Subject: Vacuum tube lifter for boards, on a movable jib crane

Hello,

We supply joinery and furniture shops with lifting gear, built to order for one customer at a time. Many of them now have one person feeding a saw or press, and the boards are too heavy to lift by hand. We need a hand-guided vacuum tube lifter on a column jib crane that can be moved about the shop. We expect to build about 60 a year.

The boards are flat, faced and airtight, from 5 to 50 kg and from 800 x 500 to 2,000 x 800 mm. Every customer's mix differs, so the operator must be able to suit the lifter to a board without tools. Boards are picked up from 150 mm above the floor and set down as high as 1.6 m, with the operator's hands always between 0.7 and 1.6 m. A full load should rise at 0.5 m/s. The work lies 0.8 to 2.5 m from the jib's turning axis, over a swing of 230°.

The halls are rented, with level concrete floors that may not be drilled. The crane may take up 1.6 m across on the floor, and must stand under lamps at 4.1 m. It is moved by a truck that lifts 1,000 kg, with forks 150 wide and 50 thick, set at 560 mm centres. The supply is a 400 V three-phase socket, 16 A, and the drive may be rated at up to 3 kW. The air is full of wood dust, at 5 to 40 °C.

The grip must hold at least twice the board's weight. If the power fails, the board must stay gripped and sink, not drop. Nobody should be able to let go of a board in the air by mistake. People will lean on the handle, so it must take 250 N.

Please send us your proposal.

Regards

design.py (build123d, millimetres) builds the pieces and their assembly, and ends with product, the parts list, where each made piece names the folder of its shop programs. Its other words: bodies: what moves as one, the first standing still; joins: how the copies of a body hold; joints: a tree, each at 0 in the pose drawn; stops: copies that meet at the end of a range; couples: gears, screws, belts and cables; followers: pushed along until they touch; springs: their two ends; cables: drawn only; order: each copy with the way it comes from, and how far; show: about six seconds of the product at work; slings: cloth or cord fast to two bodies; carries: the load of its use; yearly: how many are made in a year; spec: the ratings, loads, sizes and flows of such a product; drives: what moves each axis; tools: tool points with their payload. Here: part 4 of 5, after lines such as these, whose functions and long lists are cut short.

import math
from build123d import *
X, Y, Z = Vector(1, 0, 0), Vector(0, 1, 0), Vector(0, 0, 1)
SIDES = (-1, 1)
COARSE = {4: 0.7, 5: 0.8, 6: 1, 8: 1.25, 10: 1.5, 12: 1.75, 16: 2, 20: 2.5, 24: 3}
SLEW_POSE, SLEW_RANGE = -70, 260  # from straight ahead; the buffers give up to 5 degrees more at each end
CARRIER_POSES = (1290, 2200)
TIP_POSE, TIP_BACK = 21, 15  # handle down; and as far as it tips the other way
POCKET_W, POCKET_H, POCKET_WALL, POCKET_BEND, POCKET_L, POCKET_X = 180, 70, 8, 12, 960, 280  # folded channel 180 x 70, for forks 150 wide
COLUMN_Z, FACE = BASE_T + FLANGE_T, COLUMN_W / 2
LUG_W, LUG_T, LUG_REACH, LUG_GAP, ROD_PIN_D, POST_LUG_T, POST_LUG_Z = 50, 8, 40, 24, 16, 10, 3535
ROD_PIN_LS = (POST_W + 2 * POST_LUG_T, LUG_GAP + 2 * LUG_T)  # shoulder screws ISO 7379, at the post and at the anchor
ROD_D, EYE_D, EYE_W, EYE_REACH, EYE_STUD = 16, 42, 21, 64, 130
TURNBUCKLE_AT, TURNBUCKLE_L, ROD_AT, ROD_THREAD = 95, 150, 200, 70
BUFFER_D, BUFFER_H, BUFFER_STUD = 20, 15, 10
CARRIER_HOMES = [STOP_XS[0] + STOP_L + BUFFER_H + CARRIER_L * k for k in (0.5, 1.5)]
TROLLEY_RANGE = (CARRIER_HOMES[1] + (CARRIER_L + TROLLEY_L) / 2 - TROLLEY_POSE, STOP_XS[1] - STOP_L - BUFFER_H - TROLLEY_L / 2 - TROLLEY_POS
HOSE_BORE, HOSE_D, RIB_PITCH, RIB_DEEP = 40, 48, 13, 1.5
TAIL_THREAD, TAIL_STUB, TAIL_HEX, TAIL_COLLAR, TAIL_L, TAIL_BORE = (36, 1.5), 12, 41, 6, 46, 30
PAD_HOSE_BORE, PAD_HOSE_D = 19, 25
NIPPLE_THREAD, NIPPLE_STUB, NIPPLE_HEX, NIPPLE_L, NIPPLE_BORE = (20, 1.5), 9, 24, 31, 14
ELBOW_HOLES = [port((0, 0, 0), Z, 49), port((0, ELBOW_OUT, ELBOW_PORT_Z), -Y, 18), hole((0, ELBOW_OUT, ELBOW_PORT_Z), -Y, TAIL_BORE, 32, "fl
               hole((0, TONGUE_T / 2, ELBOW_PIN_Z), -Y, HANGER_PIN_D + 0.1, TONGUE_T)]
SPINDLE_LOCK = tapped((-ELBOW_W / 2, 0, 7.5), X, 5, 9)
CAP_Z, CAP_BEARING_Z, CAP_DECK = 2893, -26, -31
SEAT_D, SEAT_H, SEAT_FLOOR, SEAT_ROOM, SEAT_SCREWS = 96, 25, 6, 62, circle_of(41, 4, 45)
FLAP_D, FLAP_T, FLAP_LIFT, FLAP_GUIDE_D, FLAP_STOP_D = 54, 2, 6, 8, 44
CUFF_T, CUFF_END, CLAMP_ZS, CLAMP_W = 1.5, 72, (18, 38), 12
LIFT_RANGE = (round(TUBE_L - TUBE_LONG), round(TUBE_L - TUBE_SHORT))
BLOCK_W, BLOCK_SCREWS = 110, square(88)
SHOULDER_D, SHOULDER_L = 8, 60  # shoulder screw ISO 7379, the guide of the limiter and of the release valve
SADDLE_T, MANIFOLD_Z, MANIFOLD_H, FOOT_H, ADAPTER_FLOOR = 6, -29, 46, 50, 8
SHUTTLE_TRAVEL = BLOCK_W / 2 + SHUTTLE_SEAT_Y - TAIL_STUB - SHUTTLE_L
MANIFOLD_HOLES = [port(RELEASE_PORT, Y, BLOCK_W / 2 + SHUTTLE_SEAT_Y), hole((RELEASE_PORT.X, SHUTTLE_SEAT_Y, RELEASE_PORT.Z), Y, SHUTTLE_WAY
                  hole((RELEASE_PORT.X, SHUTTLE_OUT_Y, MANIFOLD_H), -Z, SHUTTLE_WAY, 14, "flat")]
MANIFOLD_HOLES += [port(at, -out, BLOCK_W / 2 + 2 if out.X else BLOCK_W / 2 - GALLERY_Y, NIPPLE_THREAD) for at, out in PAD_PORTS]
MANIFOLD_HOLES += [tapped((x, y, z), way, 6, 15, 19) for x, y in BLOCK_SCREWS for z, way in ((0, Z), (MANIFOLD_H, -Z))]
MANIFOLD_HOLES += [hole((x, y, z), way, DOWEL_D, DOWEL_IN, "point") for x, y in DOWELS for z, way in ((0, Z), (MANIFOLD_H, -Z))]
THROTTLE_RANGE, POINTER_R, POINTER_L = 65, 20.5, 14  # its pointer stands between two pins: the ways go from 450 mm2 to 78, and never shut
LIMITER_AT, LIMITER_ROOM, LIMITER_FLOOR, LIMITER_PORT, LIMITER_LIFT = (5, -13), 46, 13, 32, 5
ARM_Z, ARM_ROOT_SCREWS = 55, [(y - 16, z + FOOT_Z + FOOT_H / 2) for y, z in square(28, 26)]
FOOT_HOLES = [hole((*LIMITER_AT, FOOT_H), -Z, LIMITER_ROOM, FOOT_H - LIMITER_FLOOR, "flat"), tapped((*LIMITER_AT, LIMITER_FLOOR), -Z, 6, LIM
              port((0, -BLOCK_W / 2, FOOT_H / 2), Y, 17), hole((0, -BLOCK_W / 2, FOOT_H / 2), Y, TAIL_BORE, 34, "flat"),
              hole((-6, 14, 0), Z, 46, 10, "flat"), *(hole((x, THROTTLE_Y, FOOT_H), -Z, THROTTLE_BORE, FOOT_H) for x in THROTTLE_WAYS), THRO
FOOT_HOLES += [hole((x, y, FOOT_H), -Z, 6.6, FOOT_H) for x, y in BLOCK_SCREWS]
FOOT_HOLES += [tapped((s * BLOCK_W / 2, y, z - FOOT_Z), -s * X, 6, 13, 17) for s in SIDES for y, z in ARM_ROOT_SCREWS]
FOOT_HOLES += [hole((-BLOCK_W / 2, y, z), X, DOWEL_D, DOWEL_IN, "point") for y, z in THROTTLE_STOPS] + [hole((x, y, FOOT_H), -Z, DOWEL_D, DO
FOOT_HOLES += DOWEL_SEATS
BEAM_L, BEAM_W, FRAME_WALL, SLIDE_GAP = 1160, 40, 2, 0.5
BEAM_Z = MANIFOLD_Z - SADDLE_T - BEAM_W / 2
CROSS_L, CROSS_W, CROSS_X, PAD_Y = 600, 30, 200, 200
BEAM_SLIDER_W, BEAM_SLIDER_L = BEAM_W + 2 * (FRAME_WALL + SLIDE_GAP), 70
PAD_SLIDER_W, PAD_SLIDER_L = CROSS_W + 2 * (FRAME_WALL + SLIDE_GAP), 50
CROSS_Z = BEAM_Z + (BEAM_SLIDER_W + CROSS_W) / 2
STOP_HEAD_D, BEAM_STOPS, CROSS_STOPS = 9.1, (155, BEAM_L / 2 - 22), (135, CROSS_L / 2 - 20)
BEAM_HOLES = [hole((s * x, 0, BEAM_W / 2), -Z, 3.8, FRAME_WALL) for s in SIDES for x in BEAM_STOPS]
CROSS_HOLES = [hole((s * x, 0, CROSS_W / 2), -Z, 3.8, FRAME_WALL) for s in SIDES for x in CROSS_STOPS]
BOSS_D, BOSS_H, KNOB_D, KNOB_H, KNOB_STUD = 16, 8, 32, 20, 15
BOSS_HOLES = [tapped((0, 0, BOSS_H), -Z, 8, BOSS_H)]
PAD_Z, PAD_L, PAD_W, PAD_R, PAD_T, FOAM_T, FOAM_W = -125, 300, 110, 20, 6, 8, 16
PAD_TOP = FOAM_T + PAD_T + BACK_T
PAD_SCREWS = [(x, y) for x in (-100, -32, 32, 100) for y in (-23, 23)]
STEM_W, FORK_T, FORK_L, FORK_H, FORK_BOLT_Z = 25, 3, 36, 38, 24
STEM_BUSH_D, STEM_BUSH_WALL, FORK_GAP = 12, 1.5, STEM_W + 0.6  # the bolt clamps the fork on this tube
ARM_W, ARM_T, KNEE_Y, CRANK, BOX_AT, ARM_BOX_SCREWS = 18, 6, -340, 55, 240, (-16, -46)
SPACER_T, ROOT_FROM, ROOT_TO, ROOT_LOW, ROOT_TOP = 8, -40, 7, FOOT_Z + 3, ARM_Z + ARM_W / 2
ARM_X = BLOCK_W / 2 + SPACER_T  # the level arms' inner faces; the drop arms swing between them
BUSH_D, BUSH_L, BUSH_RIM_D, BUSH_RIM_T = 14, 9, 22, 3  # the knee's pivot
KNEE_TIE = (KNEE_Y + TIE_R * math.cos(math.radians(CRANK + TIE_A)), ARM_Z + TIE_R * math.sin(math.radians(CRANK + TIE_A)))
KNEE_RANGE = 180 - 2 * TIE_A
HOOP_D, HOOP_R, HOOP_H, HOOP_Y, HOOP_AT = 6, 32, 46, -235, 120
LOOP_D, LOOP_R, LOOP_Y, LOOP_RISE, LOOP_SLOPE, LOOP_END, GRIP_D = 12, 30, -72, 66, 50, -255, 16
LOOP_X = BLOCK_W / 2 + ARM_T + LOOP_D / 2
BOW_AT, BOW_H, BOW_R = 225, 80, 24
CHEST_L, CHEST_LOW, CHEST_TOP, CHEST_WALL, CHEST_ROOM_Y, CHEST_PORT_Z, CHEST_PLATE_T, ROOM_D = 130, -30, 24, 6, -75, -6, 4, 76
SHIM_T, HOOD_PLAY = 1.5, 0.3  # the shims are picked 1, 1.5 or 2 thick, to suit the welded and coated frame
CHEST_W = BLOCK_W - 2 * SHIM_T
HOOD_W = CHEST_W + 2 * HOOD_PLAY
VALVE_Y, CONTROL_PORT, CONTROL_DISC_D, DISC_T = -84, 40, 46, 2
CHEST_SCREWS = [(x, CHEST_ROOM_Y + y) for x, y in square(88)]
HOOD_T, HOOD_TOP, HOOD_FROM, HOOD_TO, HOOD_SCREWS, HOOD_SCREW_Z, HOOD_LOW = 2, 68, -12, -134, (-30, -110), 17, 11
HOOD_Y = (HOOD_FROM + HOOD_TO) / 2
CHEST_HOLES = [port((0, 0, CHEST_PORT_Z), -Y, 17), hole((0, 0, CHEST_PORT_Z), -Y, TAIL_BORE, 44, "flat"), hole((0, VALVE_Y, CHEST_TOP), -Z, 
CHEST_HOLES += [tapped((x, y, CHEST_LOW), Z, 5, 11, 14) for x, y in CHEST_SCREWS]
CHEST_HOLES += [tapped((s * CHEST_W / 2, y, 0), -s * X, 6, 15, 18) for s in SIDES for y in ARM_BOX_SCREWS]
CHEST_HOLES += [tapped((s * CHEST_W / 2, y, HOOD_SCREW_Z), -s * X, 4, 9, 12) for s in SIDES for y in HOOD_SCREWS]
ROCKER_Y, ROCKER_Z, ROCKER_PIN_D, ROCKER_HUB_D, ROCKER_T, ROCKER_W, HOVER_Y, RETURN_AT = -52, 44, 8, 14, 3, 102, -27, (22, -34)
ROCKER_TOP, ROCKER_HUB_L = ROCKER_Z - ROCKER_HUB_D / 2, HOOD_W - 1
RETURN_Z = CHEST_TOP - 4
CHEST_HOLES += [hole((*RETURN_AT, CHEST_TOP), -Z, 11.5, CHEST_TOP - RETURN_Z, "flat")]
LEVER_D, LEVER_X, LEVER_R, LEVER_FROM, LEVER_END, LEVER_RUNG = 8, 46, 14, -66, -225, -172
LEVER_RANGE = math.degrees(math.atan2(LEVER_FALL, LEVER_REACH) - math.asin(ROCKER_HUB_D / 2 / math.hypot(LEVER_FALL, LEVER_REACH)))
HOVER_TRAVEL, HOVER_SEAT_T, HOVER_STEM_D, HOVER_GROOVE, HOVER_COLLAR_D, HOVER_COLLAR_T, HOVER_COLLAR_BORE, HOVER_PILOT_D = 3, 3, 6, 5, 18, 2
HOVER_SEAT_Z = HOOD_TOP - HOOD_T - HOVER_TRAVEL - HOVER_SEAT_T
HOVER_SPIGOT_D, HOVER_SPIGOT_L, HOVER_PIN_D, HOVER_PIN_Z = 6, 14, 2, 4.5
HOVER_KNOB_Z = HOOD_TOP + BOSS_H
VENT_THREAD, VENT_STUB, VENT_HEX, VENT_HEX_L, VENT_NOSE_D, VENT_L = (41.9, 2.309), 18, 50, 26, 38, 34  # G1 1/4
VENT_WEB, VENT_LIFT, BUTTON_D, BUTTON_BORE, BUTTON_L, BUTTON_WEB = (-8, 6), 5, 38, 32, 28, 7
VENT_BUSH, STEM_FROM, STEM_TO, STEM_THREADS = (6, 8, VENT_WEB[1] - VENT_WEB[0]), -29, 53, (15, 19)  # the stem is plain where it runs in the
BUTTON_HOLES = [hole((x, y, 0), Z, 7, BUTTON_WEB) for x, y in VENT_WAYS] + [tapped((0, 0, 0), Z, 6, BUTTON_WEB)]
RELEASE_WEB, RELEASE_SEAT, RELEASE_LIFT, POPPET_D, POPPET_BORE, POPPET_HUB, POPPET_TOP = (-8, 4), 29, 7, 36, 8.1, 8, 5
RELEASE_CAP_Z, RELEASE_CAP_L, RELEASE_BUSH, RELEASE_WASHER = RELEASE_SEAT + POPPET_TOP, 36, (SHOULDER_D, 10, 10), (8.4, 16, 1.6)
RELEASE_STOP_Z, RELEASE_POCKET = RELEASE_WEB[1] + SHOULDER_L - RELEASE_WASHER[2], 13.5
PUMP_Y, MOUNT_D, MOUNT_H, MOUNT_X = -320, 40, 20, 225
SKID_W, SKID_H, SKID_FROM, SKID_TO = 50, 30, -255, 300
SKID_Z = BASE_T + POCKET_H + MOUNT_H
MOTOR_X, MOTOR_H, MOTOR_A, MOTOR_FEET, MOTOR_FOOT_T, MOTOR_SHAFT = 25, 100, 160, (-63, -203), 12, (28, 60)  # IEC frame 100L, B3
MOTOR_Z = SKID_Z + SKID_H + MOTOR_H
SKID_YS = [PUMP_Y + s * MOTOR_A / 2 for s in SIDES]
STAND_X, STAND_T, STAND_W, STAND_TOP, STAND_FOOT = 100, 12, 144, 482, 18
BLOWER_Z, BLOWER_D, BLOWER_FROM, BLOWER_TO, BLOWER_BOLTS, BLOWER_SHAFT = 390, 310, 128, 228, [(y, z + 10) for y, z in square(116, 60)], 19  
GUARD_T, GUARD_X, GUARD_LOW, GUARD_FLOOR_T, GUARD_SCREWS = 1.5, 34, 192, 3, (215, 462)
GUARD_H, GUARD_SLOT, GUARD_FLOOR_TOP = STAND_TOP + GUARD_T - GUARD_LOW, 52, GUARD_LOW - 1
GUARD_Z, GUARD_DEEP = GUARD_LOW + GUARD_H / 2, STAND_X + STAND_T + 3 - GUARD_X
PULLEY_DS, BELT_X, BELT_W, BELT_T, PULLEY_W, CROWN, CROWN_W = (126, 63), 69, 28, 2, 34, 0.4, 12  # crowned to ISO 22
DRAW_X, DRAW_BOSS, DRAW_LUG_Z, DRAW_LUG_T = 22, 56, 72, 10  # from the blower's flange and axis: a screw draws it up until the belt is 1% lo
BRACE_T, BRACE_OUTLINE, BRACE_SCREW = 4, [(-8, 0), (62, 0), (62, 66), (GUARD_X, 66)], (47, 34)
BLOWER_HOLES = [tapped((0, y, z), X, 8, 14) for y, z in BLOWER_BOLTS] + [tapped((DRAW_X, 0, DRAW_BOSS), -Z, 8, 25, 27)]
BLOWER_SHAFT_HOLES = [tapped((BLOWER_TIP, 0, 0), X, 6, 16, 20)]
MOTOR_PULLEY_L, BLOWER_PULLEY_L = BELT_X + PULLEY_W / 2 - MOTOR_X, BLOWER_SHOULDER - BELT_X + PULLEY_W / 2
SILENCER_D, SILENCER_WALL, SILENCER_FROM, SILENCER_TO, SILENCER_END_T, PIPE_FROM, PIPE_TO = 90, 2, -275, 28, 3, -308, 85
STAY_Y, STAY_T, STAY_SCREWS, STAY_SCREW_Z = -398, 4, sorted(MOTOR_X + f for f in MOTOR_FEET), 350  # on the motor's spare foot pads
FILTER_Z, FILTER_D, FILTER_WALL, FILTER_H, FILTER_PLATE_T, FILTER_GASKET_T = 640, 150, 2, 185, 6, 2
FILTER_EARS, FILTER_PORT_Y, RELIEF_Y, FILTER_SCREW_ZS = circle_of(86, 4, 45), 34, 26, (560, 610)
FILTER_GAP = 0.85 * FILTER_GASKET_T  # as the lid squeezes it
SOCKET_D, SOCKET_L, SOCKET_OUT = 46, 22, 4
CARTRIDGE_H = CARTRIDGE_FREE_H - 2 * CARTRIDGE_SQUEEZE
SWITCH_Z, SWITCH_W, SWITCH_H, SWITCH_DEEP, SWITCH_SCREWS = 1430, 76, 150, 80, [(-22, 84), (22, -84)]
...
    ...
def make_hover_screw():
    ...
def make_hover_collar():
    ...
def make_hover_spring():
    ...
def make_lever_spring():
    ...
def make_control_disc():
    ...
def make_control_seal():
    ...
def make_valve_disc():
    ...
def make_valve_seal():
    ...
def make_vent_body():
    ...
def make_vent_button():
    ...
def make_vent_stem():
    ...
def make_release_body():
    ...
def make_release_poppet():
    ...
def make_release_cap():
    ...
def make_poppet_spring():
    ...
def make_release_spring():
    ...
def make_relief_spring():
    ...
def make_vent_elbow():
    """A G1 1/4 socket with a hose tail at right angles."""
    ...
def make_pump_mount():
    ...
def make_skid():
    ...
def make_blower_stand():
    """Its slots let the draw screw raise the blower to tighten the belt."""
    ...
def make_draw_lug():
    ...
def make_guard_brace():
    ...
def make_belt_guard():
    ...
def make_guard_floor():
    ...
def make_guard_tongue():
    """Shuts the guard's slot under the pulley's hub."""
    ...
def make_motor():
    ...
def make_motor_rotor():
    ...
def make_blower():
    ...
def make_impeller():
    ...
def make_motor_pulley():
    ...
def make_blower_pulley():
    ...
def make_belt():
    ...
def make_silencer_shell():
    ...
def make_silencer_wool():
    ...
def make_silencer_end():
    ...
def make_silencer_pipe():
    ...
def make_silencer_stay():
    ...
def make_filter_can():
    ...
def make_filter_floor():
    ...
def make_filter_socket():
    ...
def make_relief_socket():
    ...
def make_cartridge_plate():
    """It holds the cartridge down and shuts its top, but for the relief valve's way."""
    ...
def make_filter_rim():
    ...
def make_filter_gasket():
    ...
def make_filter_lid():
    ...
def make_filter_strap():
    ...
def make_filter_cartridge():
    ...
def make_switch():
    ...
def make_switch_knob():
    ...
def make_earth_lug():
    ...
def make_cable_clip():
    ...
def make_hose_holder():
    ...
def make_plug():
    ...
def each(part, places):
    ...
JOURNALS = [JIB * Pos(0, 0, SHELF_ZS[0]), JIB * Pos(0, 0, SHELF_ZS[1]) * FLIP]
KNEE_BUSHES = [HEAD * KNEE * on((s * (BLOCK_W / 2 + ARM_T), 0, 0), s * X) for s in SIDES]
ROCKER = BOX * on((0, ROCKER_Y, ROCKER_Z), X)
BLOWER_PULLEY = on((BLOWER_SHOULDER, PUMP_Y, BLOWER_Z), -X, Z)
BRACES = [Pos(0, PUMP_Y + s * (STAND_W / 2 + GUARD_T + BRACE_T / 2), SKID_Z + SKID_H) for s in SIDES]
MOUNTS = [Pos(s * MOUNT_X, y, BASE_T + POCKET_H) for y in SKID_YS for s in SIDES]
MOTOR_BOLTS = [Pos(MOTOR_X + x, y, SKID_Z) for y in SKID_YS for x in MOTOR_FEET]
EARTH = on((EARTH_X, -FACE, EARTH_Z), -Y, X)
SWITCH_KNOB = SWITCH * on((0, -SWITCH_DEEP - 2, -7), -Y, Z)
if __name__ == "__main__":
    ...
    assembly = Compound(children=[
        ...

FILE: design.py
        HEAD * Pos(0, 0, MANIFOLD_Z - SADDLE_T) * make_saddle(),  # Saddle-1
        *each(cap_screw(6, 16), [HEAD * on((x, y, MANIFOLD_Z - SADDLE_T), -Z) for x, y in BLOCK_SCREWS]),  # Saddle screw
        HEAD * Pos(0, 0, BEAM_Z) * make_beam(),  # Beam-1
        *each(tube_plug(BEAM_W), [HEAD * on((s * BEAM_L / 2, 0, BEAM_Z), s * X, Y) for s in SIDES]),  # Beam plug
        *each(make_beam_slider(), BEAM_SLIDERS),  # Beam slider
        *each(make_cross_arm(), CROSSES),  # Cross arm
        *each(tube_plug(CROSS_W), [c * on((s * CROSS_L / 2, 0, 0), s * X, Y) for c in CROSSES for s in SIDES]),  # Arm plug
        *each(tapping_screw(4.8, 13), [*(HEAD * Pos(0, 0, BEAM_Z) * Pos(h["at"]) for h in BEAM_HOLES), *(c * Pos(h["at"]) for c in CROSSES for h in CROSS_HOLES)]),  # Slider stop
        *each(make_pad_slider(), PAD_SLIDERS),  # Pad slider
        *each(make_knob_boss(), [*BOSSES, HOVER * Pos(0, 0, HOOD_TOP)]),  # Knob boss
        *each(star_knob(KNOB_STUD), [b * Pos(0, 0, KNOB_STUD - FRAME_WALL - SLIDE_GAP) for b in BOSSES]),  # Clamp knob
        *each(make_pad_stem(), [p * Pos(0, 0, PAD_TOP + 11) for p in PADS]),  # Pad stem
        *each(make_pad_fork(), [p * Pos(0, 0, PAD_TOP) for p in PADS]),  # Pad fork
        *each(make_stem_bush(), [p * on((0, -FORK_GAP / 2, PAD_TOP + FORK_BOLT_Z), Y) for p in PADS]),  # Stem bush
        *each(hex_bolt(8, 45), [p * on((0, -FORK_GAP / 2 - FORK_T, PAD_TOP + FORK_BOLT_Z), -Y) for p in PADS]),  # Pad bolt
        *each(lock_nut(8), [p * on((0, FORK_GAP / 2 + FORK_T, PAD_TOP + FORK_BOLT_Z), Y) for p in PADS]),  # Pad nut
        *each(make_pad_back(), [p * Pos(0, 0, FOAM_T + PAD_T) for p in PADS]),  # Pad back
        *each(make_pad_plate(), [p * Pos(0, 0, FOAM_T) for p in PADS]),  # Pad plate
        *each(make_pad_seal(), PADS),  # Pad seal
        *each(button_screw(5, 10), [p * Pos(x, y, PAD_TOP) for p in PADS for x, y in PAD_SCREWS]),  # Pad screw
        *each(make_pad_elbow(), PAD_ELBOWS),  # Pad elbow
        HEAD * Pos(0, 0, PAD_Z) * make_board(),  # Board-1

        *each(make_arm_spacer(), [HEAD * across(s * (ARM_X - SPACER_T / 2), SPACER_T) for s in SIDES]),  # Arm spacer
        *each(make_handle_arm(), [HEAD * across(s * (ARM_X + ARM_T / 2), ARM_T) for s in SIDES]),  # Handle arm
        *each(cap_screw(6, 25), [HEAD * on((s * (ARM_X + ARM_T), y, z), s * X) for s in SIDES for y, z in ARM_ROOT_SCREWS]),  # Root screw
        HEAD * on((0, *KNEE_TIE), X) * make_knee_tie(),  # Knee tie-1
        *each(button_screw(8, 20), [HEAD * on((s * (ARM_X + ARM_T), *KNEE_TIE), s * X) for s in SIDES]),  # Tie screw
        *each(make_drop_arm(), [HEAD * KNEE * across(s * (BLOCK_W + ARM_T) / 2, ARM_T) for s in SIDES]),  # Drop arm
        *each(make_knee_bush(), KNEE_BUSHES),  # Knee bush
        *each(button_screw(8, 30), [b * Pos(0, 0, BUSH_L + BUSH_RIM_T) for b in KNEE_BUSHES]),  # Knee bolt
        *each(lock_nut(8), [b * Pos(0, 0, -ARM_T) * FLIP for b in KNEE_BUSHES]),  # Knee nut
        *each(make_chest_shim(), [BOX * across(s * (CHEST_W + SHIM_T) / 2, SHIM_T) for s in SIDES]),  # Chest shim
        *each(cap_screw(6, 20), [BOX * on((s * (BLOCK_W / 2 + ARM_T), y, 0), s * X) for s in SIDES for y in ARM_BOX_SCREWS]),  # Arm screw
        *each(make_hose_hoop(), [HEAD * Pos(0, HOOP_Y, ROOT_TOP), HEAD * KNEE * Pos(0, -HOOP_AT, -4)]),  # Hose hoop
        *each(make_handle_side(), [BOX * Pos(s * LOOP_X, 0, 0) for s in SIDES]),  # Handle side
        BOX * on((0, LOOP_END - GRIP_D / 2, LOOP_RISE), X) * make_grip(),  # Grip-1
        HEAD * KNEE * Pos(0, -BOW_AT, 0) * make_release_bow(),  # Release bow-1
        HEAD * TAB * make_valve_tab(),  # Valve tab-1
        BOX * make_valve_chest(),  # Valve chest-1
        BOX * Pos(0, 0, CHEST_LOW - CHEST_PLATE_T) * make_chest_plate(),  # Chest plate-1
        *each(button_screw(5, 12), [BOX * on((x, y, CHEST_LOW - CHEST_PLATE_T), -Z) for x, y in CHEST_SCREWS]),  # Chest screw
        BOX * Pos(0, HOOD_Y, HOOD_TOP) * Rot(0, 180, 0) * make_valve_hood(),  # Valve hood-1
        *each(button_screw(4, 8), [BOX * on((s * (HOOD_W / 2 + HOOD_T), y, HOOD_SCREW_Z), s * X) for s in SIDES for y in HOOD_SCREWS]),  # Hood screw
        BOX * Pos(0, 0, ROCKER_TOP - ROCKER_T) * make_rocker(),  # Rocker-1
        ROCKER * make_rocker_hub(),  # Rocker hub-1
        ROCKER * make_rocker_pin(),  # Rocker pin-1
        *each(e_clip(6), [BOX * on((s * (HOOD_W / 2 + HOOD_T + 0.22), ROCKER_Y, ROCKER_Z), s * X, -Z) for s in SIDES]),  # Rocker clip
        BOX * Pos(0, 0, ROCKER_TOP + LEVER_D / 2) * make_lever(),  # Lever-1
        BOX * on((0, LEVER_RUNG, ROCKER_TOP + LEVER_D / 2), X) * make_lever_rung(),  # Lever rung-1
        BOX * Pos(*RETURN_AT, ROCKER_TOP - ROCKER_T) * FLIP * cap_screw(5, 6),  # Spring pilot-1
        BOX * Pos(*RETURN_AT, RETURN_Z) * make_lever_spring(),  # Lever spring-1
        HOVER * Pos(0, 0, ROCKER_TOP) * make_hover_collar(),  # Hover collar-1
        HOVER * Pos(0, 0, ROCKER_TOP) * FLIP * e_clip(HOVER_GROOVE),  # Hover clip-1
        HOVER * Pos(0, 0, ROCKER_TOP + HOVER_COLLAR_T) * make_hover_spring(),  # Hover spring-1
        HOVER * Pos(0, 0, HOVER_SEAT_Z) * make_hover_screw(),  # Hover screw-1
        HOVER * Pos(0, 0, HOVER_KNOB_Z) * star_knob(0),  # Hover knob-1
        HOVER * on((0, -7, HOVER_KNOB_Z + HOVER_PIN_Z), Y) * spring_pin(HOVER_PIN_D, 14),  # Knob pin-1
        CONTROL_DISC * make_control_disc(),  # Control disc-1
        CONTROL_DISC * Pos(0, 0, DISC_T) * make_control_seal(),  # Control seal-1
        CONTROL_DISC * FLIP * hex_bolt(6, 30),  # Valve stem-1
        *each(nut(6), [CONTROL_DISC * Pos(0, 0, DISC_T), BOX * Pos(0, VALVE_Y, ROCKER_TOP), RELIEF_DISC * FLIP, RELIEF_DISC * Pos(0, 0, DISC_T), RELIEF * Pos(0, 0, VENT_L + VENT_LIFT + BUTTON_WEB)]),  # Stem nut

        RELEASE * make_release_body(),  # Release body-1
        RELEASE * Pos(0, 0, RELEASE_WEB[1]) * make_poppet_spring(),  # Poppet spring-1
        RELEASE * Pos(0, 0, RELEASE_SEAT) * make_release_poppet(),  # Release poppet-1
        *each(make_valve_seal(), [RELEASE * Pos(0, 0, RELEASE_SEAT), RELIEF_DISC * Pos(0, 0, DISC_T)]),  # Valve seal
        RELEASE * Pos(0, 0, RELEASE_CAP_Z) * make_release_cap(),  # Release cap-1
        RELEASE * Pos(0, 0, RELEASE_CAP_Z) * plain_bush(*RELEASE_BUSH),  # Release bush-1
        RELEASE * Pos(0, 0, RELEASE_CAP_Z + RELEASE_BUSH[2]) * make_release_spring(),  # Release spring-1
        RELEASE * Pos(0, 0, RELEASE_STOP_Z) * ring(*RELEASE_WASHER),  # Release washer-1
        HEAD * VENT_ELBOW * make_vent_elbow(),  # Vent elbow-1
        RELIEF * make_vent_body(),  # Vent body-1
        RELIEF * Pos(0, 0, VENT_WEB[0]) * plain_bush(*VENT_BUSH),  # Vent bush-1
        RELIEF * make_vent_stem(),  # Vent stem-1
        RELIEF_DISC * make_valve_disc(),  # Valve disc-1
        RELIEF * Pos(0, 0, VENT_WEB[1]) * make_relief_spring(),  # Relief spring-1
        RELIEF * Pos(0, 0, VENT_L + VENT_LIFT) * make_vent_button(),  # Vent button-1

        *each(make_pump_mount(), MOUNTS),  # Pump mount
        *each(make_skid(), [Pos(0, y, SKID_Z + SKID_H / 2) for y in SKID_YS]),  # Skid
        *each(hex_bolt(8, 40), [m * Pos(0, 0, MOUNT_H + SKID_H) for m in MOUNTS]),  # Skid bolt
        Pos(0, PUMP_Y, MOTOR_Z) * across(STAND_X + STAND_T / 2, STAND_T) * make_blower_stand(),  # Blower stand-1
        Pos(0, PUMP_Y, GUARD_FLOOR_TOP - GUARD_FLOOR_T) * make_guard_floor(),  # Guard floor-1
        Pos(0, PUMP_Y, MOTOR_Z) * across(GUARD_X + GUARD_T + 2, GUARD_FLOOR_T) * make_guard_tongue(),  # Guard tongue-1
        *each(make_guard_brace(), [b * upright(0, BRACE_T) for b in BRACES]),  # Guard brace
        *each(tapping_screw(4.8, 9.5), [b * on((BRACE_SCREW[0], s * BRACE_T / 2, BRACE_SCREW[1]), s * Y) for b, s in zip(BRACES, SIDES)]),  # Brace screw
        BLOWER * Pos(0, 0, DRAW_LUG_Z) * make_draw_lug(),  # Draw lug-1
        BLOWER * Pos(DRAW_X, 0, DRAW_LUG_Z + DRAW_LUG_T) * cap_screw(8, 45),  # Draw screw-1
        MOTOR * make_motor(),  # Motor-1
        MOTOR * make_motor_rotor(),  # Motor rotor-1
        *each(hex_bolt(10, 55), [b * FLIP for b in MOTOR_BOLTS]),  # Motor bolt
        *each(lock_nut(10), [b * Pos(0, 0, SKID_H + MOTOR_FOOT_T) for b in MOTOR_BOLTS]),  # Motor nut
        MOTOR * on((0, 0, 0), X, Z) * make_motor_pulley(),  # Motor pulley-1
        MOTOR * on((MOTOR_PULLEY_L, 0, 0), X) * ring(11, 34, 3),  # Motor washer-1
        MOTOR * on((MOTOR_PULLEY_L + 3, 0, 0), X) * hex_bolt(10, 20),  # Motor shaft bolt-1
        BLOWER * make_blower(),  # Blower-1
        BLOWER * make_impeller(),  # Impeller-1
        *each(ring(8.4, 16, 1.6), [BLOWER * on((-STAND_T, y, z), -X) for y, z in BLOWER_BOLTS]),  # Blower bolt washer
        *each(cap_screw(8, 25), [BLOWER * on((-STAND_T - 1.6, y, z), -X) for y, z in BLOWER_BOLTS]),  # Blower bolt
        BLOWER_PULLEY * make_blower_pulley(),  # Blower pulley-1
        BLOWER_PULLEY * Pos(0, 0, BLOWER_PULLEY_L) * ring(6.6, 22, 2),  # Blower washer-1
        BLOWER_PULLEY * Pos(0, 0, BLOWER_PULLEY_L + 2) * hex_bolt(6, 16),  # Blower shaft bolt-1
        Pos(0, PUMP_Y, MOTOR_Z) * across(BELT_X, BELT_W) * make_belt(),  # Belt-1
        Pos(0, PUMP_Y, GUARD_Z) * across(GUARD_X + GUARD_T / 2, GUARD_T) * make_belt_guard(),  # Belt guard-1
        *each(button_screw(4, 10), [on((STAND_X + STAND_T / 2, PUMP_Y + s * (STAND_W / 2 + GUARD_T), z), s * Y) for s in SIDES for z in GUARD_SCREWS]),  # Guard screw
        SILENCER * on((SILENCER_FROM, 0, 0), X) * make_silencer_shell(),  # Silencer shell-1
        SILENCER * on((SILENCER_FROM, 0, 0), X) * make_silencer_wool(),  # Silencer wool-1
        *each(make_silencer_end(), [SILENCER * on((x, 0, 0), X) for x in (SILENCER_FROM - SILENCER_END_T, SILENCER_TO)]),  # Silencer end
        SILENCER * make_silencer_pipe(),  # Silencer pipe-1
        Pos(0, 0, STAY_SCREW_Z) * upright(STAY_Y - STAY_T / 2, STAY_T) * make_silencer_stay(),  # Silencer stay-1
        *each(hex_bolt(8, 20), [on((x, STAY_Y - STAY_T, STAY_SCREW_Z), -Y) for x in STAY_SCREWS]),  # Stay bolt
        BLOWER_TAILS[1] * hose_end(HOSE_BORE, HOSE_D, STAND_X + STAND_T + BLOWER_FROM - PIPE_TO + TAIL_L - 2 * TAIL_COLLAR, TAIL_COLLAR),  # Exhaust hose-1

        FILTER * make_filter_floor(),  # Filter floor-1
        FILTER * Pos(0, 0, FILTER_PLATE_T) * make_filter_can(),  # Filter can-1
        FILTER * Pos(0, 0, FILTER_PLATE_T + FILTER_H) * make_filter_rim(),  # Filter rim-1
        Pos(0, 0, FILTER_Z) * upright(FACE + FILTER_PLATE_T / 2, FILTER_PLATE_T) * make_filter_strap(),  # Filter strap-1
        *each(hex_bolt(6, 12), [on((0, FACE + FILTER_PLATE_T, z), Y) for z in FILTER_SCREW_ZS]),  # Filter bolt
        FILTER * Pos(0, 0, FILTER_PLATE_T) * make_filter_cartridge(),  # Filter cartridge-1
        LID * Pos(0, 0, -(FILTER_GASKET_T + FILTER_GAP) / 2) * make_filter_gasket(),  # Filter gasket-1
        LID * make_filter_lid(),  # Filter lid-1
        *each(make_filter_socket(), TAILS[1:3]),  # Filter socket
        RELIEF * make_relief_socket(),  # Relief socket-1
        FILTER * Pos(0, 0, FILTER_PLATE_T + CARTRIDGE_H) * make_cartridge_plate(),  # Cartridge plate-1
        *each(cap_screw(6, 16), [LID * Pos(x, y, FILTER_PLATE_T) for x, y in FILTER_EARS]),  # Lid screw
        *each(make_hose_holder(), [*(on((0, FACE, z), Y, X) for z in HOLDER_ZS), on(SIDE_HOLDER, X, Y)]),  # Hose holder
        SWITCH * make_switch(),  # Switch-1
        SWITCH_KNOB * make_switch_knob(),  # Switch knob-1
        Pos(CLIP_X, -FACE, CLIP_Z) * make_cable_clip(),  # Cable clip-1
        *each(button_screw(5, 10), [*(SWITCH * on((x, -4, z), -Y) for x, z in SWITCH_SCREWS), on((CLIP_X, -FACE - 2, CLIP_Z), -Y)]),  # Column screw
        EARTH * make_earth_lug(),  # Earth lug-1
        EARTH * Pos(0, 0, 1) * hex_bolt(6, 10),  # Earth bolt-1
        PLUG * make_plug(),  # Plug-1
    ])


# ================================================================ product
CREAM, RED, BLACK, ZINC, BRIGHT = "#d9d4b8 paint", "#b5202a paint", "#1f2124 paint", "zinc steel", "aluminium"
BLUE_HOSE, PALE_HOSE = "#47657f plastic", "#dccfae plastic"
S235, S355, ALLOY, ACETAL = "mild steel S235", "structural steel S355", "aluminium 6061-T6", "acetal (POM)"
LIFT_TUBE = "vacuum lift tube, bellows cylinder 160 x 2600 of coated cloth on a steel helix"
MOTOR_NAME = "three-phase motor IEC 100L, 3 kW 400 V 6.1 A 2880 rpm, multi-mount frame"
BLOWER_NAME = "side-channel blower for belt drive, 120 m3/h -55 kPa at 5760 rpm"
SWITCH_NAME = "motor-protection switch 400 V 10 A in an enclosure, with undervoltage release"


def made(material, finish, *names, **words):
    return {name: {"folder": name.lower().replace(" ", "_"), "material": material, "finish": finish, **words} for name in names}


def standard(size, *names):
    return {name: {"bought": size, **({"finish": ZINC} if size.startswith("ISO") else {})} for name in names}


def bought(name, material, finish, grams=None, **words):
    return {"bought": name, "material": material, "finish": finish, **({"grams": grams} if grams else {}), **words}


def thread(male, size, start, end):
    d, pitch = size if isinstance(size, tuple) else (size, COARSE[size])
    start, end = (Vector(0, 0, p) if isinstance(p, (int, float)) else p for p in (start, end))
    return {"male": male, "d": d, "pitch": pitch, "from": list(start), "to": list(end)}


def shoulder(d, length):
    *_, size, tip = SHOULDERS[d]
    return bought(f"shoulder screw ISO 7379 {d} x {length}, M{size}, ground", "steel", ZINC, threads=[thread(True, size, 0, -tip)])


def threads_of(holes):
    return [thread(False, (h["tap"], h["pitch"]), h["at"], h["at"] + h["along"] * h["length"]) for h in holes if "tap" in h]


def nth(name, *numbers):
    return [f"{name}-{k}" for k in numbers]


def first(name, count):
    return nth(name, *range(1, count + 1))


def ones(*names):
    return [f"{name}-1" for name in names]


def joined(how, copy, *others):
    return [[copy, other, how] for other in others]


pieces = {
    **made(S235, CREAM, "Base", "Fork pocket", "Column flange", "Column", "Crush tube", "Column cap"),
    **made(S235, ZINC, "Shelf", "Bracket back", "Gusset", "Nose plate", "Counter plate", "Post", "Stop finger", "Rail cheek", "Rail cap", "Stop plate", "Anchor plate", "Slot nut", "Rod lug", "Post lug", "Rod spacer", "Hanger plate",
           "Saddle", "Beam", "Beam slider", "Cross arm", "Pad slider", "Knob boss", "Pad stem", "Stem bush", "Pad fork", "Pad back", "Rocker", "Rocker hub", "Knee tie"),
    **made(S355, ZINC, "Journal", "Tie rod", "Lever", "Lever rung"),
    **made(S355, BLACK, "Handle arm", "Drop arm", "Handle side"),
    **made("steel C45", ZINC, "Bearing retainer", "Bearing spacer", "Hanger pin", "Axle", "Carrier axle", "Spindle", "Knee bush", "Rocker pin", "Hover screw"),
    **made(S235, BLACK, "Trolley plate", "Hose hoop", "Grip", "Release bow", "Valve tab",
           "Skid", "Blower stand", "Draw lug", "Guard floor", "Guard tongue", "Guard brace", "Silencer shell", "Silencer end", "Silencer pipe", "Silencer stay"),
    **made("steel DC01", BLACK, "Belt guard"),
    **made("steel DC01", RED, "Valve hood"),
    **made(S235, RED, "Filter floor", "Filter can", "Filter rim", "Filter strap", "Filter lid", "Filter socket", "Relief socket", "Cartridge plate"),
    **made("aluminium 6063-T6", "#dcdedf paint", "Rail"),
    **made(ALLOY, BRIGHT, "Stop block", "Check seat", "Flap guide", "Foot adapter", "Manifold", "Hose tail", "Pad nipple", "Vent body", "Vent button", "Release body", "Release cap", "Motor pulley", "Blower pulley"),
    **made(ALLOY, BLACK, "Swivel elbow", "Pad plate", "Arm spacer"),
    **made(ALLOY, RED, "Top cap", "Foot", "Valve chest", "Chest plate"),
    **made(ACETAL, "black plastic", "Guide strip", "Carrier body", "Throttle"),
    **made(ACETAL, "white plastic", "Wheel", "Shuttle", "Limiter", "Hover collar", "Release poppet"),
    **made("stainless steel 304", "stainless steel", "Valve disc", "Control disc", "Vent stem", "Chest shim"),
    **made("spring steel", "spring steel", "Hover spring", "Lever spring", "Limiter spring", "Poppet spring", "Release spring", "Relief spring"),
    **made("rubber NBR", "black rubber", "Check flap", "Valve seal", "Control seal", "Filter gasket"),
    **made("foam", "black rubber", "Pad seal"),
    **standard("ISO7089 M24", "Column washer"), **standard("ISO4017 M24x70", "Column bolt"), **standard("ISO4017 M10x180", "Bracket bolt"),
    **standard("ISO4017 M10x55", "Motor bolt"), **standard("ISO4017 M10x30", "Anchor bolt"), **standard("ISO4017 M10x20", "Motor shaft bolt"), **standard("ISO4017 M8x45", "Pad bolt"),
    **standard("ISO4017 M8x40", "Skid bolt"), **standard("ISO4017 M8x30", "Hanger bolt"), **standard("ISO4017 M8x20", "Stay bolt"),

    **standard("ISO4017 M6x16", "Blower shaft bolt"), **standard("ISO4017 M6x12", "Filter bolt"), **standard("ISO4017 M6x10", "Earth bolt"), **standard("ISO4762 M16x45", "Slew stop"),
    **standard("ISO4762 M8x45", "Draw screw"), **standard("ISO4762 M8x25", "Blower bolt"), **standard("ISO4762 M6x20", "Arm screw"),
    **standard("ISO4762 M6x70", "Foot screw"), **standard("ISO4017 M6x30", "Valve stem"), **standard("ISO4762 M6x30", "Stop screw"), **standard("ISO4762 M6x25", "Root screw"), **standard("ISO4762 M6x16", "Saddle screw", "Lid screw"),
    **standard("ISO4762 M5x35", "Seat screw"), **standard("ISO4762 M5x6", "Spring pilot"), **standard("ISO4026 M5x8", "Spindle lock"), **standard("TAPPING 4.8x13", "Slider stop"), **standard("TAPPING 4.8x9.5", "Brace screw"),
    **standard("ISO7380 M10x25", "Throttle screw"), **standard("ISO7380 M10x16", "Rail screw"), **standard("ISO7380 M8x30", "Knee bolt"), **standard("ISO7380 M8x20", "Tie screw"),
    **standard("ISO7380 M6x10", "Nose screw"), **standard("ISO7380 M5x12", "Rail cap screw", "Chest screw"),
    **standard("ISO7380 M5x10", "Pad screw", "Column screw"), **standard("ISO7380 M4x30", "Guide screw"), **standard("ISO7380 M4x16", "Flap screw"),
    **standard("ISO7380 M4x10", "Guard screw"), **standard("ISO7380 M4x8", "Hood screw"),
    **standard("ISO7040 M10", "Bracket nut", "Motor nut"), **standard("ISO7040 M8", "Hanger nut", "Pad nut", "Knee nut"), **standard("ISO10511 M4", "Guide nut"),
    **standard("ISO10511 M20x1.5", "Journal nut"), **standard("ISO7040 M12", "Pin nut"), **standard("ISO4032 M6", "Stem nut"),
    **standard("ISO7089 M12", "Pin washer"), **standard("ISO7089 M8", "Blower bolt washer", "Release washer"),
    **standard("ISO4035 M16", "Rod nut"),
    **standard("DIN6799 9", "Hanger clip"), **standard("DIN6799 6", "Rocker clip"), **standard("DIN6799 5", "Hover clip"),
    **standard("BEARING 6000", "Wheel bearing inner", "Wheel bearing outer"), **standard("ORING 80x3", "Face seal"), **standard("ORING 23.5x2", "Throttle seal"),
    "Wheel clip": bought("circlip DIN 471 10 x 1", "spring steel", "blackened steel", flexible=True),
    "Post pin": shoulder(ROD_PIN_D, ROD_PIN_LS[0]),
    "Rod pin": shoulder(ROD_PIN_D, ROD_PIN_LS[1]),
    "Valve guide": shoulder(SHOULDER_D, SHOULDER_L),
    "Stack pin": bought("slotted spring pin ISO 8752 5 x 10", "spring steel", "blackened steel"),
    "Throttle pin": bought("slotted spring pin ISO 8752 5 x 14", "spring steel", "blackened steel"),
    "Vent bush": bought("dry-running plain bush 6 x 8 x 14", "PA6", "grey plastic"),
    "Release bush": bought("dry-running plain bush 8 x 10 x 10", "PA6", "grey plastic"),
    "Grease nipple": bought("grease nipple DIN 71412 M5", "steel", ZINC, threads=[thread(True, 5, 0, -5.5)]),
    "Slew buffer": bought("polyurethane buffer ring 50 x 17 x 16, 95 Shore A", "TPU", "black rubber"),
    "Bonded seal": bought("bonded seal M6, self-centring", "steel", ZINC),
    "Throttle washer": bought("wide washer DIN 9021 M10", "steel", ZINC),
    "Motor washer": bought("wide washer DIN 440 M10", "steel", ZINC),
    "Blower washer": bought("wide washer DIN 440 M6", "steel", ZINC),
    "Taper bearing cup": bought("tapered roller bearing 33205", "steel", "steel"),
    "Taper bearing cone": bought("tapered roller bearing 33205", "steel", "steel"),
    "Spherical bearing outer": bought("spherical roller bearing 22205", "steel", "steel"),
    "Spherical bearing inner": bought("spherical roller bearing 22205", "steel", "steel"),
    "Swivel bearing inner": bought("ball bearing 6008-2RS", "steel", "steel", 70),
    "Swivel bearing outer": bought("ball bearing 6008-2RS", "steel", "steel", 120),
    "Shaft seal": bought("lip seal 40 x 52 x 7", "rubber NBR", "black rubber"),
    "Buffer": bought("rubber buffer 20 x 15 with M6 stud", "rubber NR", "black rubber", 10, threads=[thread(True, 6, 0, -BUFFER_STUD)]),
    "Upper rod end": bought("rod end M16 male, long shank, left-hand", "steel", ZINC, threads=[thread(True, 16, 50, EYE_STUD)]),
    "Lower rod end": bought("rod end M16 female, ISO 12240-4 K", "steel", ZINC, threads=[thread(False, 16, 32, EYE_REACH)]),
    "Turnbuckle": bought("turnbuckle body M16 x 150", "steel", ZINC, threads=[thread(False, 16, 0, 22), thread(False, 16, TURNBUCKLE_L - 22, TURNBUCKLE_L)]),
    "Cord loop": bought("loop of braided cord 4 mm", "fabric", "#2f8f4e fabric"),
    "Snap hook": bought("snap hook 5 x 57", "steel", ZINC),
    "Hose strap": bought("webbing hose strap 20 mm with eyelet", "fabric", "black fabric"),
    "Hose holder": bought("rubber-sheathed pipe clip 48 mm with M6 stud", "steel", "black rubber", threads=[thread(True, 6, 0, -8)]),
    "Top cuff": bought(LIFT_TUBE, "rubber CR", "black rubber", 60),
    "Lift tube": bought(LIFT_TUBE, "fabric", "black rubber", 2900),
    "Foot cuff": bought(LIFT_TUBE, "rubber CR", "black rubber", 60),
    "Tube clamp": bought("worm-drive hose clip 150-170", "stainless steel 304", "stainless steel"),
    "Clamp cover": bought("rubber cover band for a 160 lift tube", "rubber EPDM", "black rubber"),
    "Sleeve": bought("protective cloth sleeve for a 160 x 2600 lift tube", "fabric", "#b81a26 fabric", 450),
    "Sleeve strap": bought("webbing strap 30 mm with buckle", "fabric", "black fabric", 30),
    "Control hose": bought("spiral suction hose 40 mm, polyurethane", "TPU", PALE_HOSE, 60),
    "Release hose": bought("spiral suction hose 40 mm, polyurethane, from the manifold", "TPU", PALE_HOSE, 100),
    "Release hose end": bought("spiral suction hose 40 mm, polyurethane, to the release valve", "TPU", PALE_HOSE, 90),
    "Supply hose end": bought("end of the spiral suction hose 40 mm", "TPU", BLUE_HOSE),
    "Exhaust hose": bought("hot-air hose 40 mm, silicone on glass cloth, to 260 C", "silicone", "black rubber"),
    "Pad hose end": bought("end of the suction hose 19 mm", "TPU", "black plastic"),
    "Hose clip": bought("worm-drive hose clip 40-60", "stainless steel 304", "stainless steel"),
    "Pad hose clip": bought("worm-drive hose clip 20-32", "stainless steel 304", "stainless steel"),
    "Pad elbow": bought("hose elbow M20 x 1.5 to 19 mm", "brass", "nickel", 90, threads=[thread(True, NIPPLE_THREAD, 0, -NIPPLE_STUB)]),
    "Vent elbow": bought("hose elbow G1 1/4 to 40 mm", "steel", ZINC, 420, threads=[thread(False, VENT_THREAD, 0, -18)]),
    "Beam plug": bought("tube plug 40 x 40", "HDPE", "grey plastic"),
    "Arm plug": bought("tube plug 30 x 30", "HDPE", "grey plastic"),
    "Clamp knob": bought("star knob 32 with screw M8x15", "PA6-GF30", "black plastic", 20, threads=[thread(True, 8, 0, -KNOB_STUD)]),
    "Hover knob": bought("star knob 32 with steel hub, bore 6", "PA6-GF30", "black plastic", 15),
    "Knob pin": bought("slotted spring pin ISO 8752 2 x 14", "spring steel", "blackened steel"),
    "Board": bought("faced board 750 x 750 x 10", "MDF", "#dedee2 paint", prop=True),
    "Pump mount": bought("rubber mount 40 x 20, M8 male and female, stud cut to 8", "rubber NR", "black rubber", 55, threads=[thread(True, 8, 0, -POCKET_WALL), thread(False, 8, 6, MOUNT_H)]),
    "Motor": bought(MOTOR_NAME, "aluminium", "#7d7f7b paint", 17000, threads=threads_of(MOTOR_HOLES)),
    "Motor rotor": bought(MOTOR_NAME, "steel", "steel", 6500, threads=threads_of(MOTOR_SHAFT_HOLES)),
    "Blower": bought(BLOWER_NAME, "aluminium", BLACK, 11000, threads=threads_of(BLOWER_HOLES)),
    "Impeller": bought(BLOWER_NAME, "aluminium", BRIGHT, 2800, threads=threads_of(BLOWER_SHAFT_HOLES)),
    "Belt": bought("endless flat belt 28 x 2 x 540, fitted 1% stretched", "rubber NBR", "black rubber"),
    "Silencer wool": bought("silencer packing of needled glass-fibre felt, lined with glass cloth, 85 x 41 x 303, to 550 C", "glass-fibre felt", "white fabric", 170),
    "Filter cartridge": bought("paper air filter cartridge 112 x 146, open at both ends", "card", "#e8d9a0 paint", 220),
    "Switch": bought(SWITCH_NAME, "PC V0", "#c9cbc8 plastic", 600),
    "Switch knob": bought(SWITCH_NAME, "PC V0", "black plastic", 20),
    "Earth lug": bought("ring terminal M6 for 2.5 mm2", "copper", "tin"),
    "Cable clip": bought("cable clip 14 mm", "PA6", "black plastic"),
    "Plug": bought("CEE plug 16 A 400 V, 3 poles and earth", "PA6", "red plastic", 150),
}
for name, planned in {
    "Swivel elbow": threads_of([*ELBOW_HOLES, SPINDLE_LOCK]), "Foot": threads_of(FOOT_HOLES), "Manifold": threads_of(MANIFOLD_HOLES), "Valve chest": threads_of(CHEST_HOLES),
    "Filter socket": [thread(False, TAIL_THREAD, 0, -SOCKET_L)], "Knob boss": threads_of(BOSS_HOLES),
    "Spindle": [thread(True, TAIL_THREAD, 3, TAIL_STUB)], "Hose tail": [thread(True, TAIL_THREAD, -3, -TAIL_STUB)], "Pad nipple": [thread(True, NIPPLE_THREAD, -3, -NIPPLE_STUB)],
    "Hover screw": [thread(True, 8, HOVER_SEAT_T + 2, HOVER_KNOB_Z - HOVER_SEAT_Z)],
    "Relief socket": [thread(False, VENT_THREAD, 0, -VENT_STUB)], "Vent body": [thread(True, VENT_THREAD, -4, 1 - VENT_STUB)], "Vent button": threads_of(BUTTON_HOLES),
    "Vent stem": [thread(True, 6, STEM_FROM, STEM_FROM + STEM_THREADS[0]), thread(True, 6, STEM_TO, STEM_TO - STEM_THREADS[1])],
}.items():
    pieces[name]["threads"] = planned

CARS = ("trolley", "inner carrier", "outer carrier")
ARMS = ("left arm", "right arm")
PAD_NAMES = ("near left pad", "far left pad", "near right pad", "far right pad")
PALE_HOSES = [*first("Control hose", 2), *ones("Release hose", "Release hose end")]


def wheels_of(car):
    return range(4 * car + 1, 4 * car + 5)


def axles_of(car):
    return nth("Carrier axle", 2 * car - 1, 2 * car) if car else first("Axle", 2)


def running_gear(car):
    return [*axles_of(car), *nth("Wheel bearing inner", *wheels_of(car)), *nth("Wheel clip", *wheels_of(car))]


def pad_screws(k):
    return nth("Pad screw", *range((k - 1) * len(PAD_SCREWS) + 1, k * len(PAD_SCREWS) + 1))


bodies = {
    "ground": [],
    "jib": [*ones("Post", "Stop finger", "Taper bearing cone", "Spherical bearing inner", "Bearing spacer", "Rail", "Rail cap", "Anchor plate", "Slot nut", "Upper rod end", "Turnbuckle", "Tie rod", "Lower rod end", "Post pin", "Rod pin"),
            *(c for name in ("Journal", "Bearing retainer", "Journal nut", "Rail cheek", "Stop block", "Stop plate", "Buffer", "Anchor bolt", "Post lug", "Rod lug", "Rod spacer", "Pin washer", "Pin nut") for c in first(name, 2)),
            *first("Rail screw", 4), *first("Rail cap screw", 4), *first("Stop screw", 8), *first("Rod nut", 3)],
    "trolley": [*ones("Trolley plate", "Hanger pin", "Swivel elbow", "Spindle", "Spindle lock", "Swivel bearing inner", "Hose tail", "Supply hose end", "Hose clip"), *running_gear(0),
                *(c for name in ("Guide strip", "Guide screw", "Guide nut", "Hanger plate", "Hanger bolt", "Hanger nut", "Hanger clip") for c in first(name, 2))],
    **{CARS[k]: [*(f"{piece}-{k}" for piece in ("Carrier body", "Cord loop", "Snap hook", "Hose strap")), *running_gear(k)] for k in (1, 2)},
    **{f"wheel {k}": [f"Wheel-{k}", f"Wheel bearing outer-{k}"] for k in range(1, len(WHEELS) + 1)},
    "swivel": [*ones("Top cap", "Swivel bearing outer", "Shaft seal", "Check seat", "Flap guide", "Flap screw", "Top cuff", "Clamp cover", "Sleeve strap"), *first("Seat screw", 4), *first("Tube clamp", 2)],
    "check flap": ["Check flap-1"],
    "tube": ["Lift tube-1", "Sleeve-1"],
    "head": [*ones("Foot cuff", "Foot adapter", "Foot", "Manifold", "Control hose", "Release hose", "Saddle", "Beam", "Board", "Knee tie", "Hose hoop", "Limiter spring", "Valve guide"),
             *nth("Tube clamp", 3, 4), *first("Stack pin", 6), *first("Throttle pin", 2), "Clamp cover-2", *nth("Hose tail", 4, 6), *nth("Hose clip", 5, 7), *first("Root screw", 8),
             *(c for name in ("Face seal", "Beam plug", "Arm spacer", "Handle arm", "Tie screw", "Throttle seal") for c in first(name, 2)),
             *(c for name in ("Bonded seal", "Foot screw", "Saddle screw", "Pad nipple", "Pad hose end", "Pad hose clip", "Slider stop") for c in first(name, 4))],
    "handle": [*ones("Grip", "Release bow", "Valve tab", "Valve chest", "Chest plate", "Valve hood", "Rocker pin", "Lever spring", "Release body", "Poppet spring", "Release spring", "Release washer", "Vent elbow", "Release hose end"),
               "Valve guide-2", "Hose hoop-2", "Knob boss-7", "Face seal-3", "Hose tail-5", "Control hose-2", *nth("Hose clip", 6, 8),
               *(c for name in ("Drop arm", "Knee bush", "Knee bolt", "Knee nut", "Handle side", "Chest shim", "Rocker clip") for c in first(name, 2)),
               *(c for name in ("Arm screw", "Chest screw", "Hood screw") for c in first(name, 4))],
    "throttle": [*ones("Throttle", "Throttle washer", "Throttle screw"), "Throttle pin-3"],
    "shuttle": ["Shuttle-1"],
    "limiter": ["Limiter-1"],
    "lever": [*ones("Rocker", "Rocker hub", "Lever", "Lever rung", "Spring pilot", "Valve stem", "Control disc", "Control seal"), *first("Stem nut", 2)],
    "hover knob": ones("Hover screw", "Hover knob", "Knob pin", "Hover clip", "Hover spring"),
    "hover collar": ["Hover collar-1"],
    "release": ones("Release cap", "Release bush"),
    "release poppet": ones("Release poppet", "Valve seal"),
    "relief": [*ones("Valve disc", "Vent stem", "Vent button"), "Valve seal-2", *nth("Stem nut", 3, 4, 5)],
    **{name: [*(f"{piece}-{k}" for piece in ("Beam slider", "Cross arm", "Knob boss", "Clamp knob")), *nth("Arm plug", 2 * k - 1, 2 * k), *nth("Slider stop", *range(4 * k + 1, 4 * k + 5))] for k, name in enumerate(ARMS, 1)},
    **{name: [*(f"Pad {piece}-{k}" for piece in ("slider", "stem", "fork", "bolt", "nut", "back", "plate", "seal", "elbow")), f"Stem bush-{k}", f"Knob boss-{k + 2}", f"Clamp knob-{k + 2}",
              f"Pad hose end-{k + 4}", f"Pad hose clip-{k + 4}", *pad_screws(k)] for k, name in enumerate(PAD_NAMES, 1)},
    "motor rotor": ones("Motor rotor", "Motor pulley", "Motor washer", "Motor shaft bolt"),
    "impeller": ones("Impeller", "Blower pulley", "Blower washer", "Blower shaft bolt"),
    "switch knob": ["Switch knob-1"],
}

# The welds are MAG fillets; those on wire, the hood and the sliders are TIG. Those of the crush tubes and stem bushes are ground flush.
# Every thread that passes into the vacuum (tails, elbows, valve bodies, stem nuts, pad screws) is set with thread sealant.
# The screws of the end stops, the pump set, the shaft ends, the valves, the throttle and the handle are set with thread locker.
joins = [
    *joined("weld", "Base-1", *first("Fork pocket", 2)), *joined("weld", "Column-1", "Column flange-1", "Column cap-1", *first("Crush tube", 8)),
    *(j for k in (1, 2) for j in [*joined("weld", f"Shelf-{k}", f"Bracket back-{k}", *nth("Gusset", 2 * k - 1, 2 * k)), *joined("weld", f"Bracket back-{k}", *nth("Gusset", 2 * k - 1, 2 * k))]),
    *joined("weld", "Post-1", "Stop finger-1", *first("Journal", 2), *first("Rail cheek", 2), *first("Post lug", 2)), ["Stop finger-1", "Journal-1", "weld"],
    *joined("weld", "Anchor plate-1", *first("Rod lug", 2)),
    ["Taper bearing cup-1", "Shelf-1", "press"], ["Taper bearing cone-1", "Journal-1", "press"], ["Spherical bearing inner-1", "Journal-2", "press"],
    *joined("press", "Trolley plate-1", *axles_of(0)), *joined("press", "Carrier body-1", *axles_of(1)), *joined("press", "Carrier body-2", *axles_of(2)),
    *([f"Wheel-{k}", f"Wheel bearing outer-{k}", "press"] for k in range(1, len(WHEELS) + 1)),
    *(j for k in (1, 2) for j in [*joined("tie", f"Cord loop-{k}", f"Carrier body-{k}", f"Snap hook-{k}"), [f"Hose strap-{k}", f"Snap hook-{k}", "tie"]]),
    ["Spindle-1", "Swivel bearing inner-1", "press"], *joined("press", "Top cap-1", "Swivel bearing outer-1", "Shaft seal-1"),
    ["Top cap-1", "Top cuff-1", "press"], ["Foot adapter-1", "Foot cuff-1", "press"], *joined("clamp", "Top cuff-1", *first("Tube clamp", 2)), *joined("clamp", "Foot cuff-1", *nth("Tube clamp", 3, 4)),
    ["Top cuff-1", "Clamp cover-1", "press"], ["Foot cuff-1", "Clamp cover-2", "press"], ["Sleeve strap-1", "Clamp cover-1", "tie"],
    *([f"Supply hose end-{k}", tail, "press"] for k, tail in enumerate([*first("Hose tail", 3), "Blower-1"], 1)),
    *([hose, tail, "press"] for hose, tail in zip(PALE_HOSES, [*nth("Hose tail", 4, 5, 6), "Vent elbow-1"])), *joined("press", "Exhaust hose-1", "Blower-1", "Silencer pipe-1"),
    *([f"Hose clip-{k}", hose, "clamp"] for k, hose in enumerate([*first("Supply hose end", 4), *PALE_HOSES, *2 * ["Exhaust hose-1"]], 1)),
    *(j for k, tail in enumerate([*first("Pad nipple", 4), *first("Pad elbow", 4)], 1) for j in [[f"Pad hose end-{k}", tail, "press"], [f"Pad hose clip-{k}", f"Pad hose end-{k}", "clamp"]]),
    ["Saddle-1", "Beam-1", "weld"], *joined("press", "Beam-1", *first("Beam plug", 2)),
    *(j for k in (1, 2) for j in [*joined("weld", f"Beam slider-{k}", f"Cross arm-{k}", f"Knob boss-{k}"), *joined("press", f"Cross arm-{k}", *nth("Arm plug", 2 * k - 1, 2 * k))]),
    *(j for k in range(1, 5) for j in [*joined("weld", f"Pad slider-{k}", f"Pad stem-{k}", f"Knob boss-{k + 2}"), [f"Pad stem-{k}", f"Stem bush-{k}", "weld"], [f"Pad fork-{k}", f"Pad back-{k}", "weld"], [f"Pad seal-{k}", f"Pad plate-{k}", "glue"]]),
    *(j for k in (1, 2) for j in [[f"Handle arm-{k}", "Hose hoop-1", "weld"], *joined("weld", f"Drop arm-{k}", f"Handle side-{k}", "Release bow-1", "Hose hoop-2"), ["Grip-1", f"Handle side-{k}", "weld"]]),
    ["Release bow-1", "Valve tab-1", "weld"], ["Valve hood-1", "Knob boss-7", "weld"], *joined("weld", "Rocker-1", "Rocker hub-1", "Lever-1"), ["Lever-1", "Lever rung-1", "weld"],
    # Spring pins and plain bushes are some tenths larger when free; drawn as squeezed
    *joined("press", "Knob pin-1", "Hover screw-1", "Hover knob-1"), *joined("press", "Manifold-1", *first("Stack pin", 4)), *joined("press", "Foot-1", *nth("Stack pin", 5, 6), *first("Throttle pin", 2)),
    ["Throttle-1", "Throttle pin-3", "press"], ["Vent body-1", "Vent bush-1", "press"], ["Release cap-1", "Release bush-1", "press"],
    ["Control disc-1", "Control seal-1", "glue"], ["Valve disc-1", "Valve seal-2", "glue"],
    *joined("weld", "Blower stand-1", "Draw lug-1", "Guard floor-1", *first("Skid", 2)), ["Guard floor-1", "Guard tongue-1", "weld"], *([f"Skid-{k}", f"Guard brace-{k}", "weld"] for k in (1, 2)),
    *joined("weld", "Silencer shell-1", "Silencer stay-1", *first("Silencer end", 2)), *joined("weld", "Silencer pipe-1", *first("Silencer end", 2)),
    *joined("weld", "Filter can-1", "Filter floor-1", "Filter rim-1", "Filter strap-1"),
    *joined("weld", "Filter lid-1", "Filter socket-1", "Relief socket-1"), ["Relief socket-1", "Cartridge plate-1", "weld"], ["Filter floor-1", "Filter socket-2", "weld"], ["Filter cartridge-1", "Filter socket-2", "press"],
]


def joint(name, kind, parent, frame, axis=Z, moves=None, **words):
    return {"name": name, "type": kind, "on": parent, "moves": moves or name, "at": list(frame.position), "axis": list(way(frame, axis)), **words}


def slider_range(stops, length, pose, side):
    """How far a slider runs from its place between the heads of two stop screws."""
    ends = (stops[0] + (STOP_HEAD_D + length) / 2 - pose, stops[1] - (STOP_HEAD_D + length) / 2 - pose)
    return sorted(side * end for end in ends)


SLEW_ENDS = [s * SLEW_RANGE / 2 - SLEW_POSE for s in SIDES]
COLLAR_LIFT = (HOVER_Y - ROCKER_Y) * math.sin(math.radians(LEVER_RANGE)) + ROCKER_HUB_D / 2 * (1 - math.cos(math.radians(LEVER_RANGE)))
CARRIER_SHARES = [(home - pose) / TROLLEY_RANGE[0] for home, pose in zip(CARRIER_HOMES, CARRIER_POSES)]
joints = [
    joint("slew", "hinge", "ground", JOURNALS[0], moves="jib", range=SLEW_ENDS),
    joint("trolley", "slide", "jib", TROLLEY, X, range=list(TROLLEY_RANGE)),
    joint("swivel", "hinge", "trolley", CAP * Pos(0, 0, CAP_BEARING_Z)),
    joint("lift", "slide", "swivel", CAP * along_tube(CUFF_END), moves="tube", range=list(LIFT_RANGE), after={"tip": -TIP_POSE, "knee": CRANK}),
    joint("tip", "hinge", "tube", ADAPTER * Pos(0, 0, CUFF_END), X, moves="head", range=[-TIP_POSE - TIP_BACK, 0], holds_by="hand"),
    joint("knee", "hinge", "head", HEAD * KNEE, -X, moves="handle", range=[0, KNEE_RANGE], holds_by="hand"),
    *(joint(CARS[k], "slide", "jib", CARRIERS[k - 1], X, range=[CARRIER_SHARES[k - 1] * end for end in TROLLEY_RANGE]) for k in (1, 2)),
    *(joint(f"wheel {k + 1}", "hinge", CARS[k // 4], wheel) for k, wheel in enumerate(WHEELS)),
    joint("check flap", "slide", "swivel", SEAT * Pos(0, 0, SEAT_FLOOR - SEAT_H), range=[0, FLAP_LIFT], holds_by="load"),
    joint("throttle", "hinge", "head", THROTTLE, range=[0, THROTTLE_RANGE], holds_by=["Throttle seal-1", "Throttle-1"]),
    joint("shuttle", "slide", "head", SHUTTLE, range=[0, SHUTTLE_TRAVEL], holds_by="load"),
    joint("limiter", "slide", "head", LIMITER, range=[0, LIMITER_LIFT]),
    joint("lever", "hinge", "handle", ROCKER, range=[0, LEVER_RANGE]),
    joint("hover knob", "screw", "handle", HOVER * Pos(0, 0, HOOD_TOP), pitch=COARSE[8], range=[0, 360 * HOVER_TRAVEL / COARSE[8]]),
    joint("hover collar", "slide", "hover knob", HOVER * Pos(0, 0, ROCKER_TOP), range=[0, COLLAR_LIFT]),
    joint("release", "slide", "handle", RELEASE * Pos(0, 0, RELEASE_CAP_Z), range=[0, RELEASE_LIFT]),
    joint("release poppet", "slide", "handle", RELEASE * Pos(0, 0, RELEASE_SEAT), range=[0, RELEASE_LIFT]),
    joint("relief", "slide", "ground", RELIEF, -Z, range=[0, VENT_LIFT]),
    *(joint(name, "slide", "head", BEAM_SLIDERS[k], X, range=slider_range(BEAM_STOPS, BEAM_SLIDER_L, CROSS_X, SIDES[k]), holds_by=[f"Clamp knob-{k + 1}", "Beam-1"]) for k, name in enumerate(ARMS)),
    *(joint(name, "slide", ARMS[k // 2], HEAD * Pos(PAD_PLACES[k][0] * CROSS_X, PAD_PLACES[k][1] * PAD_Y, CROSS_Z), Y, range=slider_range(CROSS_STOPS, PAD_SLIDER_L, PAD_Y, PAD_PLACES[k][1]),
            holds_by=[f"Clamp knob-{k + 3}", f"Cross arm-{k // 2 + 1}"]) for k, name in enumerate(PAD_NAMES)),
    joint("motor", "hinge", "ground", MOTOR, X, moves="motor rotor"),
    joint("impeller", "hinge", "ground", BLOWER, X),
    joint("switch", "hinge", "ground", SWITCH_KNOB, moves="switch knob", range=[0, 90], holds_by=["Switch knob-1", "Switch-1"]),
]


def run(d, finish, *points):
    """A hose or cable through (body, point) or (body, point, direction); without a direction it heads from the point before to the next."""
    places = [Vector(p[1]) for p in points]
    heads = [Vector(p[2]) if len(p) > 2 else (places[k + 1] - places[k]).normalized() + (places[k] - places[k - 1]).normalized() for k, p in enumerate(points)]
    return {"d": d, "finish": finish, "through": [[p[0], list(at), list(head.normalized())] for p, at, head in zip(points, places, heads)]}


def leaving(body, tail, length=TAIL_L):
    return body, spot(tail, 0, 0, length), way(tail, Z)


def entering(body, tail, length=TAIL_L):
    return body, spot(tail, 0, 0, length), way(tail, -Z)


def via(body, frame, *points):
    return [(body, spot(frame, p)) for p in points]


def pad_hose(k):
    """Its loop is the slack for the arm's and the pad's whole travel."""
    i, j = PAD_PLACES[k]
    far = [(i * 38, 160, 16), (i * 92, 238, 30)], [(i * 105, 312, -15), (i * 52, 322, -68), (i * 20, 258, -84), (i * 48, 205, -87)]
    near = [(i * 140, -18, -20), (i * 136, -140, -46)], [(i * 112, -250, -50), (i * 52, -292, -66), (i * 20, -245, -84), (i * 48, -204, -87)]
    fixed, sliding = far if j > 0 else near
    length = NIPPLE_L - TAIL_COLLAR
    return run(PAD_HOSE_D, "black rubber", leaving("head", PAD_ENDS[k], length), *via("head", HEAD, *fixed), *via(PAD_NAMES[k], HEAD, *sliding), entering(PAD_NAMES[k], PAD_ENDS[k + 4], length))


def hose_mouth(body, corners, sign):
    return body, spot(HEAD, corners[-1]), way(HEAD, sign * (corners[-1] - corners[-2]))


FLOOR = Location()
RISER_Y = FACE + HOLDER_OUT
CABLE_X, CABLE_Y = -6, -FACE - MOTOR_CABLE_D / 2 - 2
